**Background**

Vacuum plants connect pumps to chambers and forelines whose ports seldom line up. The pump also vibrates, and the line grows when it is heated. Fitters need a short flexible vacuum hose with an ISO-K 100 clamp flange at each end, to join two anchored ports.

**Goals**

- Face to face 250 ± 3 mm at rest.
- Clear bore of at least 90 mm from end to end.
- Under vacuum, shorten by 15 mm, lengthen by 8 mm or bend 12° each way, one at a time, and spring back. Last 2,000 such movements.
- One fitter must be able to shorten it by 5 mm, to pass the centring rings, with no more than 100 N.
- Serve down to 10⁻⁷ mbar, with a helium leak rate of at most 5 × 10⁻⁸ mbar·l/s.
- Withstand bake-out at 180 °C and washing with alcohol. It carries air and nitrogen.

**Constraints**

- Flanges to ISO 1609, size 100: 130 mm across, 12 mm thick, centring recess 102 mm across and 4.5 mm deep. The claw groove in the back has its outer wall at 125 mm and is 2 mm deep. The rim also takes the 3 mm wire ring of a bolt collar, at mid thickness.
- Claws need 20 mm of clear length behind each flange.
- Straight, the hose may be no wider than its flanges.
- Each port bears a pull of at most 1,200 N along the hose.
- Mass no more than 2 kg, since the hose is often fitted overhead.
- Centring rings, O-rings and claws belong to the installation.
- Volume 1,000 a year. Factory cost aim: €160 each.

## Design

**What 250 mm leaves me**

The flanges are settled by the standard, so my freedom lies between them. Two 12 mm flanges and two 20 mm claw spaces take 64 mm of the 250, which leaves 186 mm to do all the flexing. In that length I need 15 mm of squeeze, 8 mm of stretch or 12° of bend, with one bar pressing on the outside.

A reinforced rubber or plastic hose would be cheap and soft, but it gives off gas at 10⁻⁷ mbar and suffers in a 180 °C bake. So everything that sees vacuum is metal, and I use one metal throughout: 304L stainless. It takes the bake and the alcohol, and its low carbon suits welding.

A metal hose flexes through folds. Edge-welded diaphragms would move furthest, but 20 folds of them mean 40 discs and 39 ring seams per hose, or 39,000 seams a year. That does not fit €160. A tube hydroformed into folds needs one lengthwise seam and one set of die rings, and 15 mm is within its reach. I take that.

**Soft for the hand, firm against the air**

I settle on 20 folds at 8.7 mm pitch, 174 mm in all. They are 118 mm across the crests and 100 mm inside the roots, formed from 0.15 mm strip that thins to about 0.144 mm.

For stiffness I treat each flank as a strip held square at both ends. Its length is 8.86 mm from mid wall to mid wall, and its width is the mean circumference, 342 mm. One flank gives E·b·t³/L³ = 193,000 × 342 × 0.144³ / 8.86³ ≈ 284 N/mm. Forty in series give 7.1 N/mm, so the fitter's 5 mm costs about 36 N. Strip of 0.3 mm would multiply that by eight, to 284 N, and fail. Folds only 6 mm high in the present strip would need about 120 N and fail too.

For stress the strip picture is too coarse, because it leaves out the hoop stiffness of the rings. My estimate, still to be tested, is about 264 MPa for a 15 mm squeeze and about 100 MPa for vacuum alone. I expect the cold-formed folds to yield somewhere between 340 and 460 MPa. Movement stress grows with thickness, so 0.2 mm strip would reach about 350 MPa before any vacuum. Vacuum stress grows with the inverse square, so 0.1 mm strip would raise that part to about 225 MPa, for a softness that the fitter does not need. The 0.15 mm ply sits between the two. Its two stresses do not peak at the same spot, and I estimate about 300 MPa for both together.

Twelve folds would each have to move 1.25 mm instead of 0.75 mm, and the squeeze stress would reach about 440 MPa. Hence twenty.

The crests have a 2.4 mm outside radius and the flanks are parallel, which leaves 3.9 mm between neighbouring crests. After hydroforming, the folds are re-rolled to this round and the ends trimmed square.

**Who carries the pull**

Vacuum draws the ends together with one bar on the mean area: π/4 × 0.109² × 101,325 ≈ 945 N. Stretching by 8 mm adds 57 N, about 1,000 N in all. The ports bear 1,200 N, so they can carry it.

Tie rods could take the pull and also act as end stops. But an M6 rod touching the crests already reaches 130 mm across, and its nut goes past that. It would also stand in the way of the claws. I leave rods out, so nothing but the fitter and the anchored ports limits the travel. Vacuum would pull the hose shut if one end were loose, and the fitting instructions, still to be written, must forbid pumping down before both ends are clamped.

**Flange and neck: one piece or two**

Between flange and folds I need a stiff stub for the claws to work around. Turning flange and stub from one 130 mm bar saves a weld, but it cuts away π/4 × (130² − 110²) × 26.5 ≈ 100,000 mm³, or 0.79 kg of stainless chips per end. With the cost aim in mind I weld a tube neck into a flange turned from hollow bar.

The neck is 110 mm tube with a 6 mm wall, bored out to 100 mm and 31 mm long. It is ordered to a close outside tolerance, so its outside stays as supplied. Thick-walled pipe of 114.3 mm is a common alternative, but bored to the same 100 mm it takes the hose to about 2.1 kg, over the limit. The neck stands 26.5 mm behind the flange, and the first fold begins about 28 mm behind it, so the claws have their 20 mm.

The flange has a socket of 110.3 mm whose shoulder lies 7.5 mm from the seal face. The claw groove runs inward all the way to the neck, so the socket is only 2.5 mm deep and, between the chamfers, guides the tube over about 1.7 mm. That is enough to locate it, and the weld holds it. The weld runs inside the bore, where the two 100 mm edges meet, by TIG without filler. Welding from outside would leave the socket's crevice open to the vacuum, where it would give off trapped gas for hours. Even 1 mm of weld depth gives 314 mm² for 1,000 N, about 3 MPa.

**Joining a 0.15 mm ply to a 5 mm wall**

This is the delicate joint. If the bellows' end sat over the neck, the seam would be easy to reach from outside, but the crevice would again face the vacuum. So a straight cuff, 4 mm long, goes inside the neck and is welded at its very edge, 34 mm in from the seal face, where a laser reaches it through the flange. An ordinary arc would easily burn through this ply beside the thick neck.

The cuff is 100.3 mm across as formed and slides into a seat 100.5 mm across at its mouth. The seat widens inward by 3° a side to 100.9 mm. Rolling the cuff out against it closes the gap for the laser and locks the neck in place without tacks. The expanded cuff stays outside the 100 mm bore line. The seat's mouth is rounded to 0.5 mm so that the ply does not leave over a sharp edge. The seam sits 6 mm from the first flank, away from the hardest-worked metal.

**Putting it together**

The hose holds no bought components, only bar, tube and strip. All pieces are degreased and gauged. Each neck goes into its flange up to the shoulder and is welded inside. A cuff slides into the first neck, with a split spacer of 1.45 mm between neck and first flank. It is expanded, purged with argon and laser-welded. The second end follows in a jig that sets the length and holds the faces parallel. Then come removal of heat tint, cleaning, drying, and a helium test with the ends restrained.

**Against the brief**

- Length: 250 mm nominal. The ± 3 mm is to be tested on jigged hoses.
- Flange sizes: met as drawn, including the rim groove. Gauging after welding is to be done.
- Claw space: met, about 28 mm to the first fold, and no less than 27 mm with the hose squeezed.
- Bore: met, 100 mm before weld beads, against 90 mm.
- Movement: there is room for it. At 15 mm of squeeze each crest gap keeps 3.1 mm, and the first flank stays at least 1 mm from the neck. Under vacuum the hose can't spring back from a squeeze by itself: at 15 mm the folds push with about 107 N against 945 N. The ports must draw it out, and the buyer has yet to confirm that they will. Whether the folds keep a set is to be tested; I estimate they stay under 340 MPa with vacuum on.
- 2,000 movements: to be tested.
- Pump vibration: not shown. I need its frequency and stroke from the buyer, to check them against the hose's own frequency.
- Fitter's push: met by calculation, 36 N against 100 N.
- Vacuum and leak rate: to be tested on every hose.
- Alcohol, air and nitrogen: met, since only 304L is exposed.
- Bake: not shown. 304L itself takes 180 °C but yields sooner when hot, so the folds' stress must be checked against the hot yield before release.
- Port pull: met, about 1,000 N against 1,200 N.
- Width: met, 118 mm at the folds and 130 mm at the flanges.
- Mass: met, 1.75 kg against 2 kg. The two necks are about 0.8 kg of it, more than strength asks for.
- Cost: not costed. Formed folds, tube necks and the absence of rods serve it.

I set the working limits at 20 mm shorter, 10 mm longer or 15° of bend. At the full 20 mm under vacuum I estimate about 380 MPa, inside the uncertain yield range, so the first such squeeze may leave a slight set. This limit is therefore still open: unless the formed folds prove to yield above that stress, it must come down towards the 15 mm of the brief. The hose must not be twisted; the clamp flanges can be turned to suit before they are tightened. Chlorides must be kept out, because the folds hold on to them. A dented hose is replaced whole.

design.py (build123d, millimetres) builds the pieces and their assembly, and ends with product, the parts list, where each made piece names the folder of its shop programs. Its other words: bodies: what moves as one, the first standing still; joins: how the copies of a body hold; joints: a tree, each at 0 in the pose drawn; springs: their two ends; order: each copy with the way it comes from, and how far; show: about six seconds of the product at work; stands: false if it is held, hung or bolted down; mounted: what a wall, door or bench holds; set: formed after fitting; flexes: a piece that bends as the hinge; part_of: the larger machine; yearly: how many are made in a year; spec: the ratings, loads, sizes and flows of such a product; turn: leaves its place by turning; fills: oil, gas, sand, potting or vacuum in a vessel, not drawn.

FILE: design.py
from math import radians, tan

from build123d import *


LENGTH = 250  # face to face
BORE = 100
EDGE_BREAK = 0.3
CORNER_R = 0.4  # turned inside corners

# Flange: ISO-K 100 to ISO 1609
FLANGE_D = 130
FLANGE_T = 12
RECESS_D = 102  # takes the centring ring's lip
RECESS_DEPTH = 4.5
CLAW_D = 125  # the claws hook in between this wall and the neck
CLAW_DEPTH = 2
WIRE_D = 3  # rim groove, for the wire ring of a bolt collar
RIM_CHAMFER = 0.5
SOCKET_FLOOR = 7.5  # from the seal face

# Bellows: one ply, hydroformed into round U folds, with a straight cuff of the bore's size at each end
BELLOWS_D = 118
FOLDS = 20
PITCH = 8.7
CREST_R = 2.4  # outside; the flanks are parallel, so the gaps are narrower than the crests
PLY = 0.15
WALL = 0.96 * PLY  # thinned by the bulge
CUFF_L = 4  # straight, beyond the end root's round
CUFF_EDGE = (LENGTH - FOLDS * PITCH) / 2 - CUFF_L  # the seam, from the seal face
FORMED_L = (FOLDS + 1) * PITCH  # with trim stock at each end
FORMED_START = (LENGTH - FORMED_L) / 2

# Neck: a stub of stock tube, bored flush with the flange and the roots; the cuff lies sunk in a shallow seat
NECK_D = 110
NECK_L = 31
NECK_CHAMFER = 1.5
SOCKET_D = NECK_D + 0.3  # the flange takes the tube unturned
LEAD_IN = 0.5  # clears the socket's corner
CUFF_PLAY = 0.2  # on the diameter: the cuff slides in freely, and is then expanded onto the seat
SEAT_D = BORE + 2 * PLY + CUFF_PLAY
SEAT_TAPER = 3  # degrees of undercut: the expanded cuff holds the neck, without tacks, for welding
SEAT_FLOOR_D = SEAT_D + 2 * CUFF_L * tan(radians(SEAT_TAPER))
MOUTH_R = 0.5  # where the ply leaves the seat
SEAT_L = SOCKET_FLOOR + NECK_L - CUFF_EDGE

SQUEEZE, STRETCH = 20, 10
BEND = 15  # degrees each way, a radius of 665
AXIS_Z = FLANGE_D / 2
STEEL = "stainless steel 304L"
WETTED = ["Flange-1", "Neck-1", "Bellows-1", "Neck-2", "Flange-2"]


def ring_edges(builder, *places):
    """The circular edges at the given (diameter, height) places."""
    return [edge for edge in builder.edges().filter_by(GeomType.CIRCLE) for d, z in places
            if abs(edge.radius - d / 2) < 0.01 and abs(edge.arc_center.Z - z) < 0.01]


def make_flange():
    """Seal face on z = 0, socket upward."""
    claw_floor = FLANGE_T - CLAW_DEPTH
    with BuildPart() as flange:
        with BuildSketch():
            Circle(FLANGE_D / 2)
            Circle(BORE / 2, mode=Mode.SUBTRACT)
        extrude(amount=FLANGE_T)
        Hole(RECESS_D / 2, RECESS_DEPTH)
        with Locations((0, 0, FLANGE_T)):
            Hole(CLAW_D / 2, CLAW_DEPTH)
            Hole(SOCKET_D / 2, FLANGE_T - SOCKET_FLOOR)
        with Locations((0, 0, FLANGE_T / 2)):
            Torus(FLANGE_D / 2, WIRE_D / 2, mode=Mode.SUBTRACT)
        fillet(ring_edges(flange, *((FLANGE_D, (FLANGE_T + side * WIRE_D) / 2) for side in (-1, 1))), EDGE_BREAK)
        fillet(ring_edges(flange, (RECESS_D, RECESS_DEPTH), (SOCKET_D, SOCKET_FLOOR), (CLAW_D, claw_floor)), CORNER_R)
        chamfer(ring_edges(flange, (FLANGE_D, 0), (FLANGE_D, FLANGE_T)), RIM_CHAMFER)
        chamfer(ring_edges(flange, (RECESS_D, 0), (BORE, RECESS_DEPTH), (SOCKET_D, claw_floor), (CLAW_D, FLANGE_T)),
                EDGE_BREAK)
    return flange.part


def make_neck():
    """Socket end on z = 0, cuff seat upward."""
    seat_floor = NECK_L - SEAT_L
    with BuildPart() as neck:
        with BuildSketch(Plane.XZ):
            with BuildLine():
                mouth = JernArc((SEAT_D / 2, NECK_L - MOUTH_R), (0, 1), MOUTH_R, -90)
                Polyline(mouth @ 1, (NECK_D / 2, NECK_L), (NECK_D / 2, 0), (BORE / 2, 0), (BORE / 2, seat_floor),
                         (SEAT_FLOOR_D / 2, seat_floor), mouth @ 0)
            make_face()
        revolve(axis=Axis.Z)
        chamfer(ring_edges(neck, (NECK_D, NECK_L)), NECK_CHAMFER)
        chamfer(ring_edges(neck, (NECK_D, 0)), LEAD_IN)
    return neck.part


def make_bellows():
    """At its free length, with the cuffs as expanded; z = 0 lies one pitch before the first crest."""
    crest_r = CREST_R - WALL / 2  # all at mid wall
    root_r = PITCH / 2 - crest_r
    flank_l = (BELLOWS_D - BORE - PITCH) / 2 - WALL
    lifts = [CUFF_PLAY / 2, *[0] * (FOLDS - 1), CUFF_PLAY / 2]  # the end roots are expanded with the cuffs
    roots = [((BORE + WALL) / 2 + lift, (n + 0.5) * PITCH) for n, lift in enumerate(lifts)]
    with BuildPart() as bellows:
        with BuildSketch(Plane.XZ):
            with BuildLine():
                for n, root in enumerate(roots[:-1]):
                    foot = JernArc(root, (0, 1), root_r, -90)
                    rise = PolarLine(foot @ 1, flank_l - lifts[n], 0)
                    crest = JernArc(rise @ 1, rise % 1, crest_r, 180)
                    fall = PolarLine(crest @ 1, flank_l - lifts[n + 1], 180)
                    JernArc(fall @ 1, fall % 1, root_r, -90)
                for root, way in ((roots[0], -1), (roots[-1], 1)):
                    PolarLine(root, CUFF_L, way * (90 - SEAT_TAPER))
            trace(line_width=WALL)
        revolve(axis=Axis.Z)
    return bellows.part


if __name__ == "__main__":
    flange, neck, bellows = make_flange(), make_neck(), make_bellows()
    assembly = Compound(children=[
        Location((0, 0, AXIS_Z), (-90, 0, 0)) * flange,  # Flange-1
        Location((0, LENGTH, AXIS_Z), (90, 0, 0)) * flange,  # Flange-2
        Location((0, SOCKET_FLOOR, AXIS_Z), (-90, 0, 0)) * neck,  # Neck-1
        Location((0, LENGTH - SOCKET_FLOOR, AXIS_Z), (90, 0, 0)) * neck,  # Neck-2
        Location((0, FORMED_START, AXIS_Z), (-90, 0, 0)) * bellows,  # Bellows-1
    ])

product = {
    "name": "Flexible vacuum hose, ISO-K 100 x 250",
    "yearly": 1000,
    "pieces": {
        "Flange": {"folder": "flange", "material": STEEL, "finish": "stainless steel"},
        "Neck": {"folder": "neck", "material": STEEL, "finish": "stainless steel"},
        "Bellows": {"folder": "bellows", "material": STEEL, "finish": "stainless steel", "set": True},
    },
    # The bellows stands with the fixed end, though it flexes between both ends
    "bodies": {"fixed end": ["Flange-2", "Neck-2", "Bellows-1"], "free end": ["Flange-1", "Neck-1"]},
    "joins": [["Neck-1", "Flange-1", "weld"], ["Neck-2", "Flange-2", "weld"],  # TIG in the bore, without filler
              ["Bellows-1", "Neck-1", "weld"], ["Bellows-1", "Neck-2", "weld"]],  # laser in the bore, at the cuff's edge
    # The hose bends in every plane and also takes an S-shaped offset
    # It has no stops: the ranges are limits that the fitter keeps to
    "joints": [{"name": "flex", "type": "turn-slide", "on": "fixed end", "moves": "free end", "flexes": "Bellows-1",
                "at": [0, LENGTH / 2, AXIS_Z], "axis": [0, 1, 0], "about": [0, 0, 1],
                "range": {"slide": [-STRETCH, SQUEEZE], "turn": [-BEND, BEND]}}],
    "springs": [{"copy": "Bellows-1", "from": ["free end", [0, CUFF_EDGE, AXIS_Z]],
                 "to": ["fixed end", [0, LENGTH - CUFF_EDGE, AXIS_Z]]}],
    "order": [{"put": ["Flange-2"]},
              {"put": ["Neck-2"], "from": [0, -1, 0], "travel": 20},
              {"put": ["Bellows-1"], "from": [0, -1, 0], "travel": 20},
              {"group": "end", "steps": [{"put": ["Flange-1"]}, {"put": ["Neck-1"], "from": [0, 1, 0], "travel": 20}]},
              {"put": ["@end"], "from": [0, -1, 0], "travel": 20}],
    "show": [{"move": {"flex.slide": SQUEEZE}, "seconds": 1}, {"move": {"flex.slide": -STRETCH}, "seconds": 1},
             {"move": {"flex.slide": 0}, "seconds": 0.5}, {"move": {"flex.turn": BEND}, "seconds": 1},
             {"move": {"flex.turn": -BEND}, "seconds": 1.5}, {"move": {"flex.turn": 0}, "seconds": 1}],
    "stands": False,
    # One end is held, as during fitting; under vacuum both are clamped to ports that bear 950 N
    "mounted": ["Flange-2"],
    "part_of": "vacuum pumping line",
    "fills": [{"in": "Bellows-1", "of": "vacuum", "litres": 1.6}],
    "spec": {
        "size": [FLANGE_D, LENGTH, FLANGE_D], "grams": 1750,
        "mates": [["Flange-1", "ISO-K100 flange", [0, 0, AXIS_Z], [0, -1, 0]],
                  ["Flange-2", "ISO-K100 flange", [0, LENGTH, AXIS_Z], [0, 1, 0]]],
        "vacuum": WETTED, "wetted": WETTED, "meets": ["air", "N2"], "mbar": 1e-8, "bake_c": 200, "range_c": [-20, 150],
        "loads": [{"in": "Bellows-1", "bar": -1}],
        "flows": [{"of": "vacuum", "bar": -1, "in": [0, RECESS_DEPTH, AXIS_Z], "out": [0, LENGTH - RECESS_DEPTH, AXIS_Z],
                   "bore": 95}],
    },
}
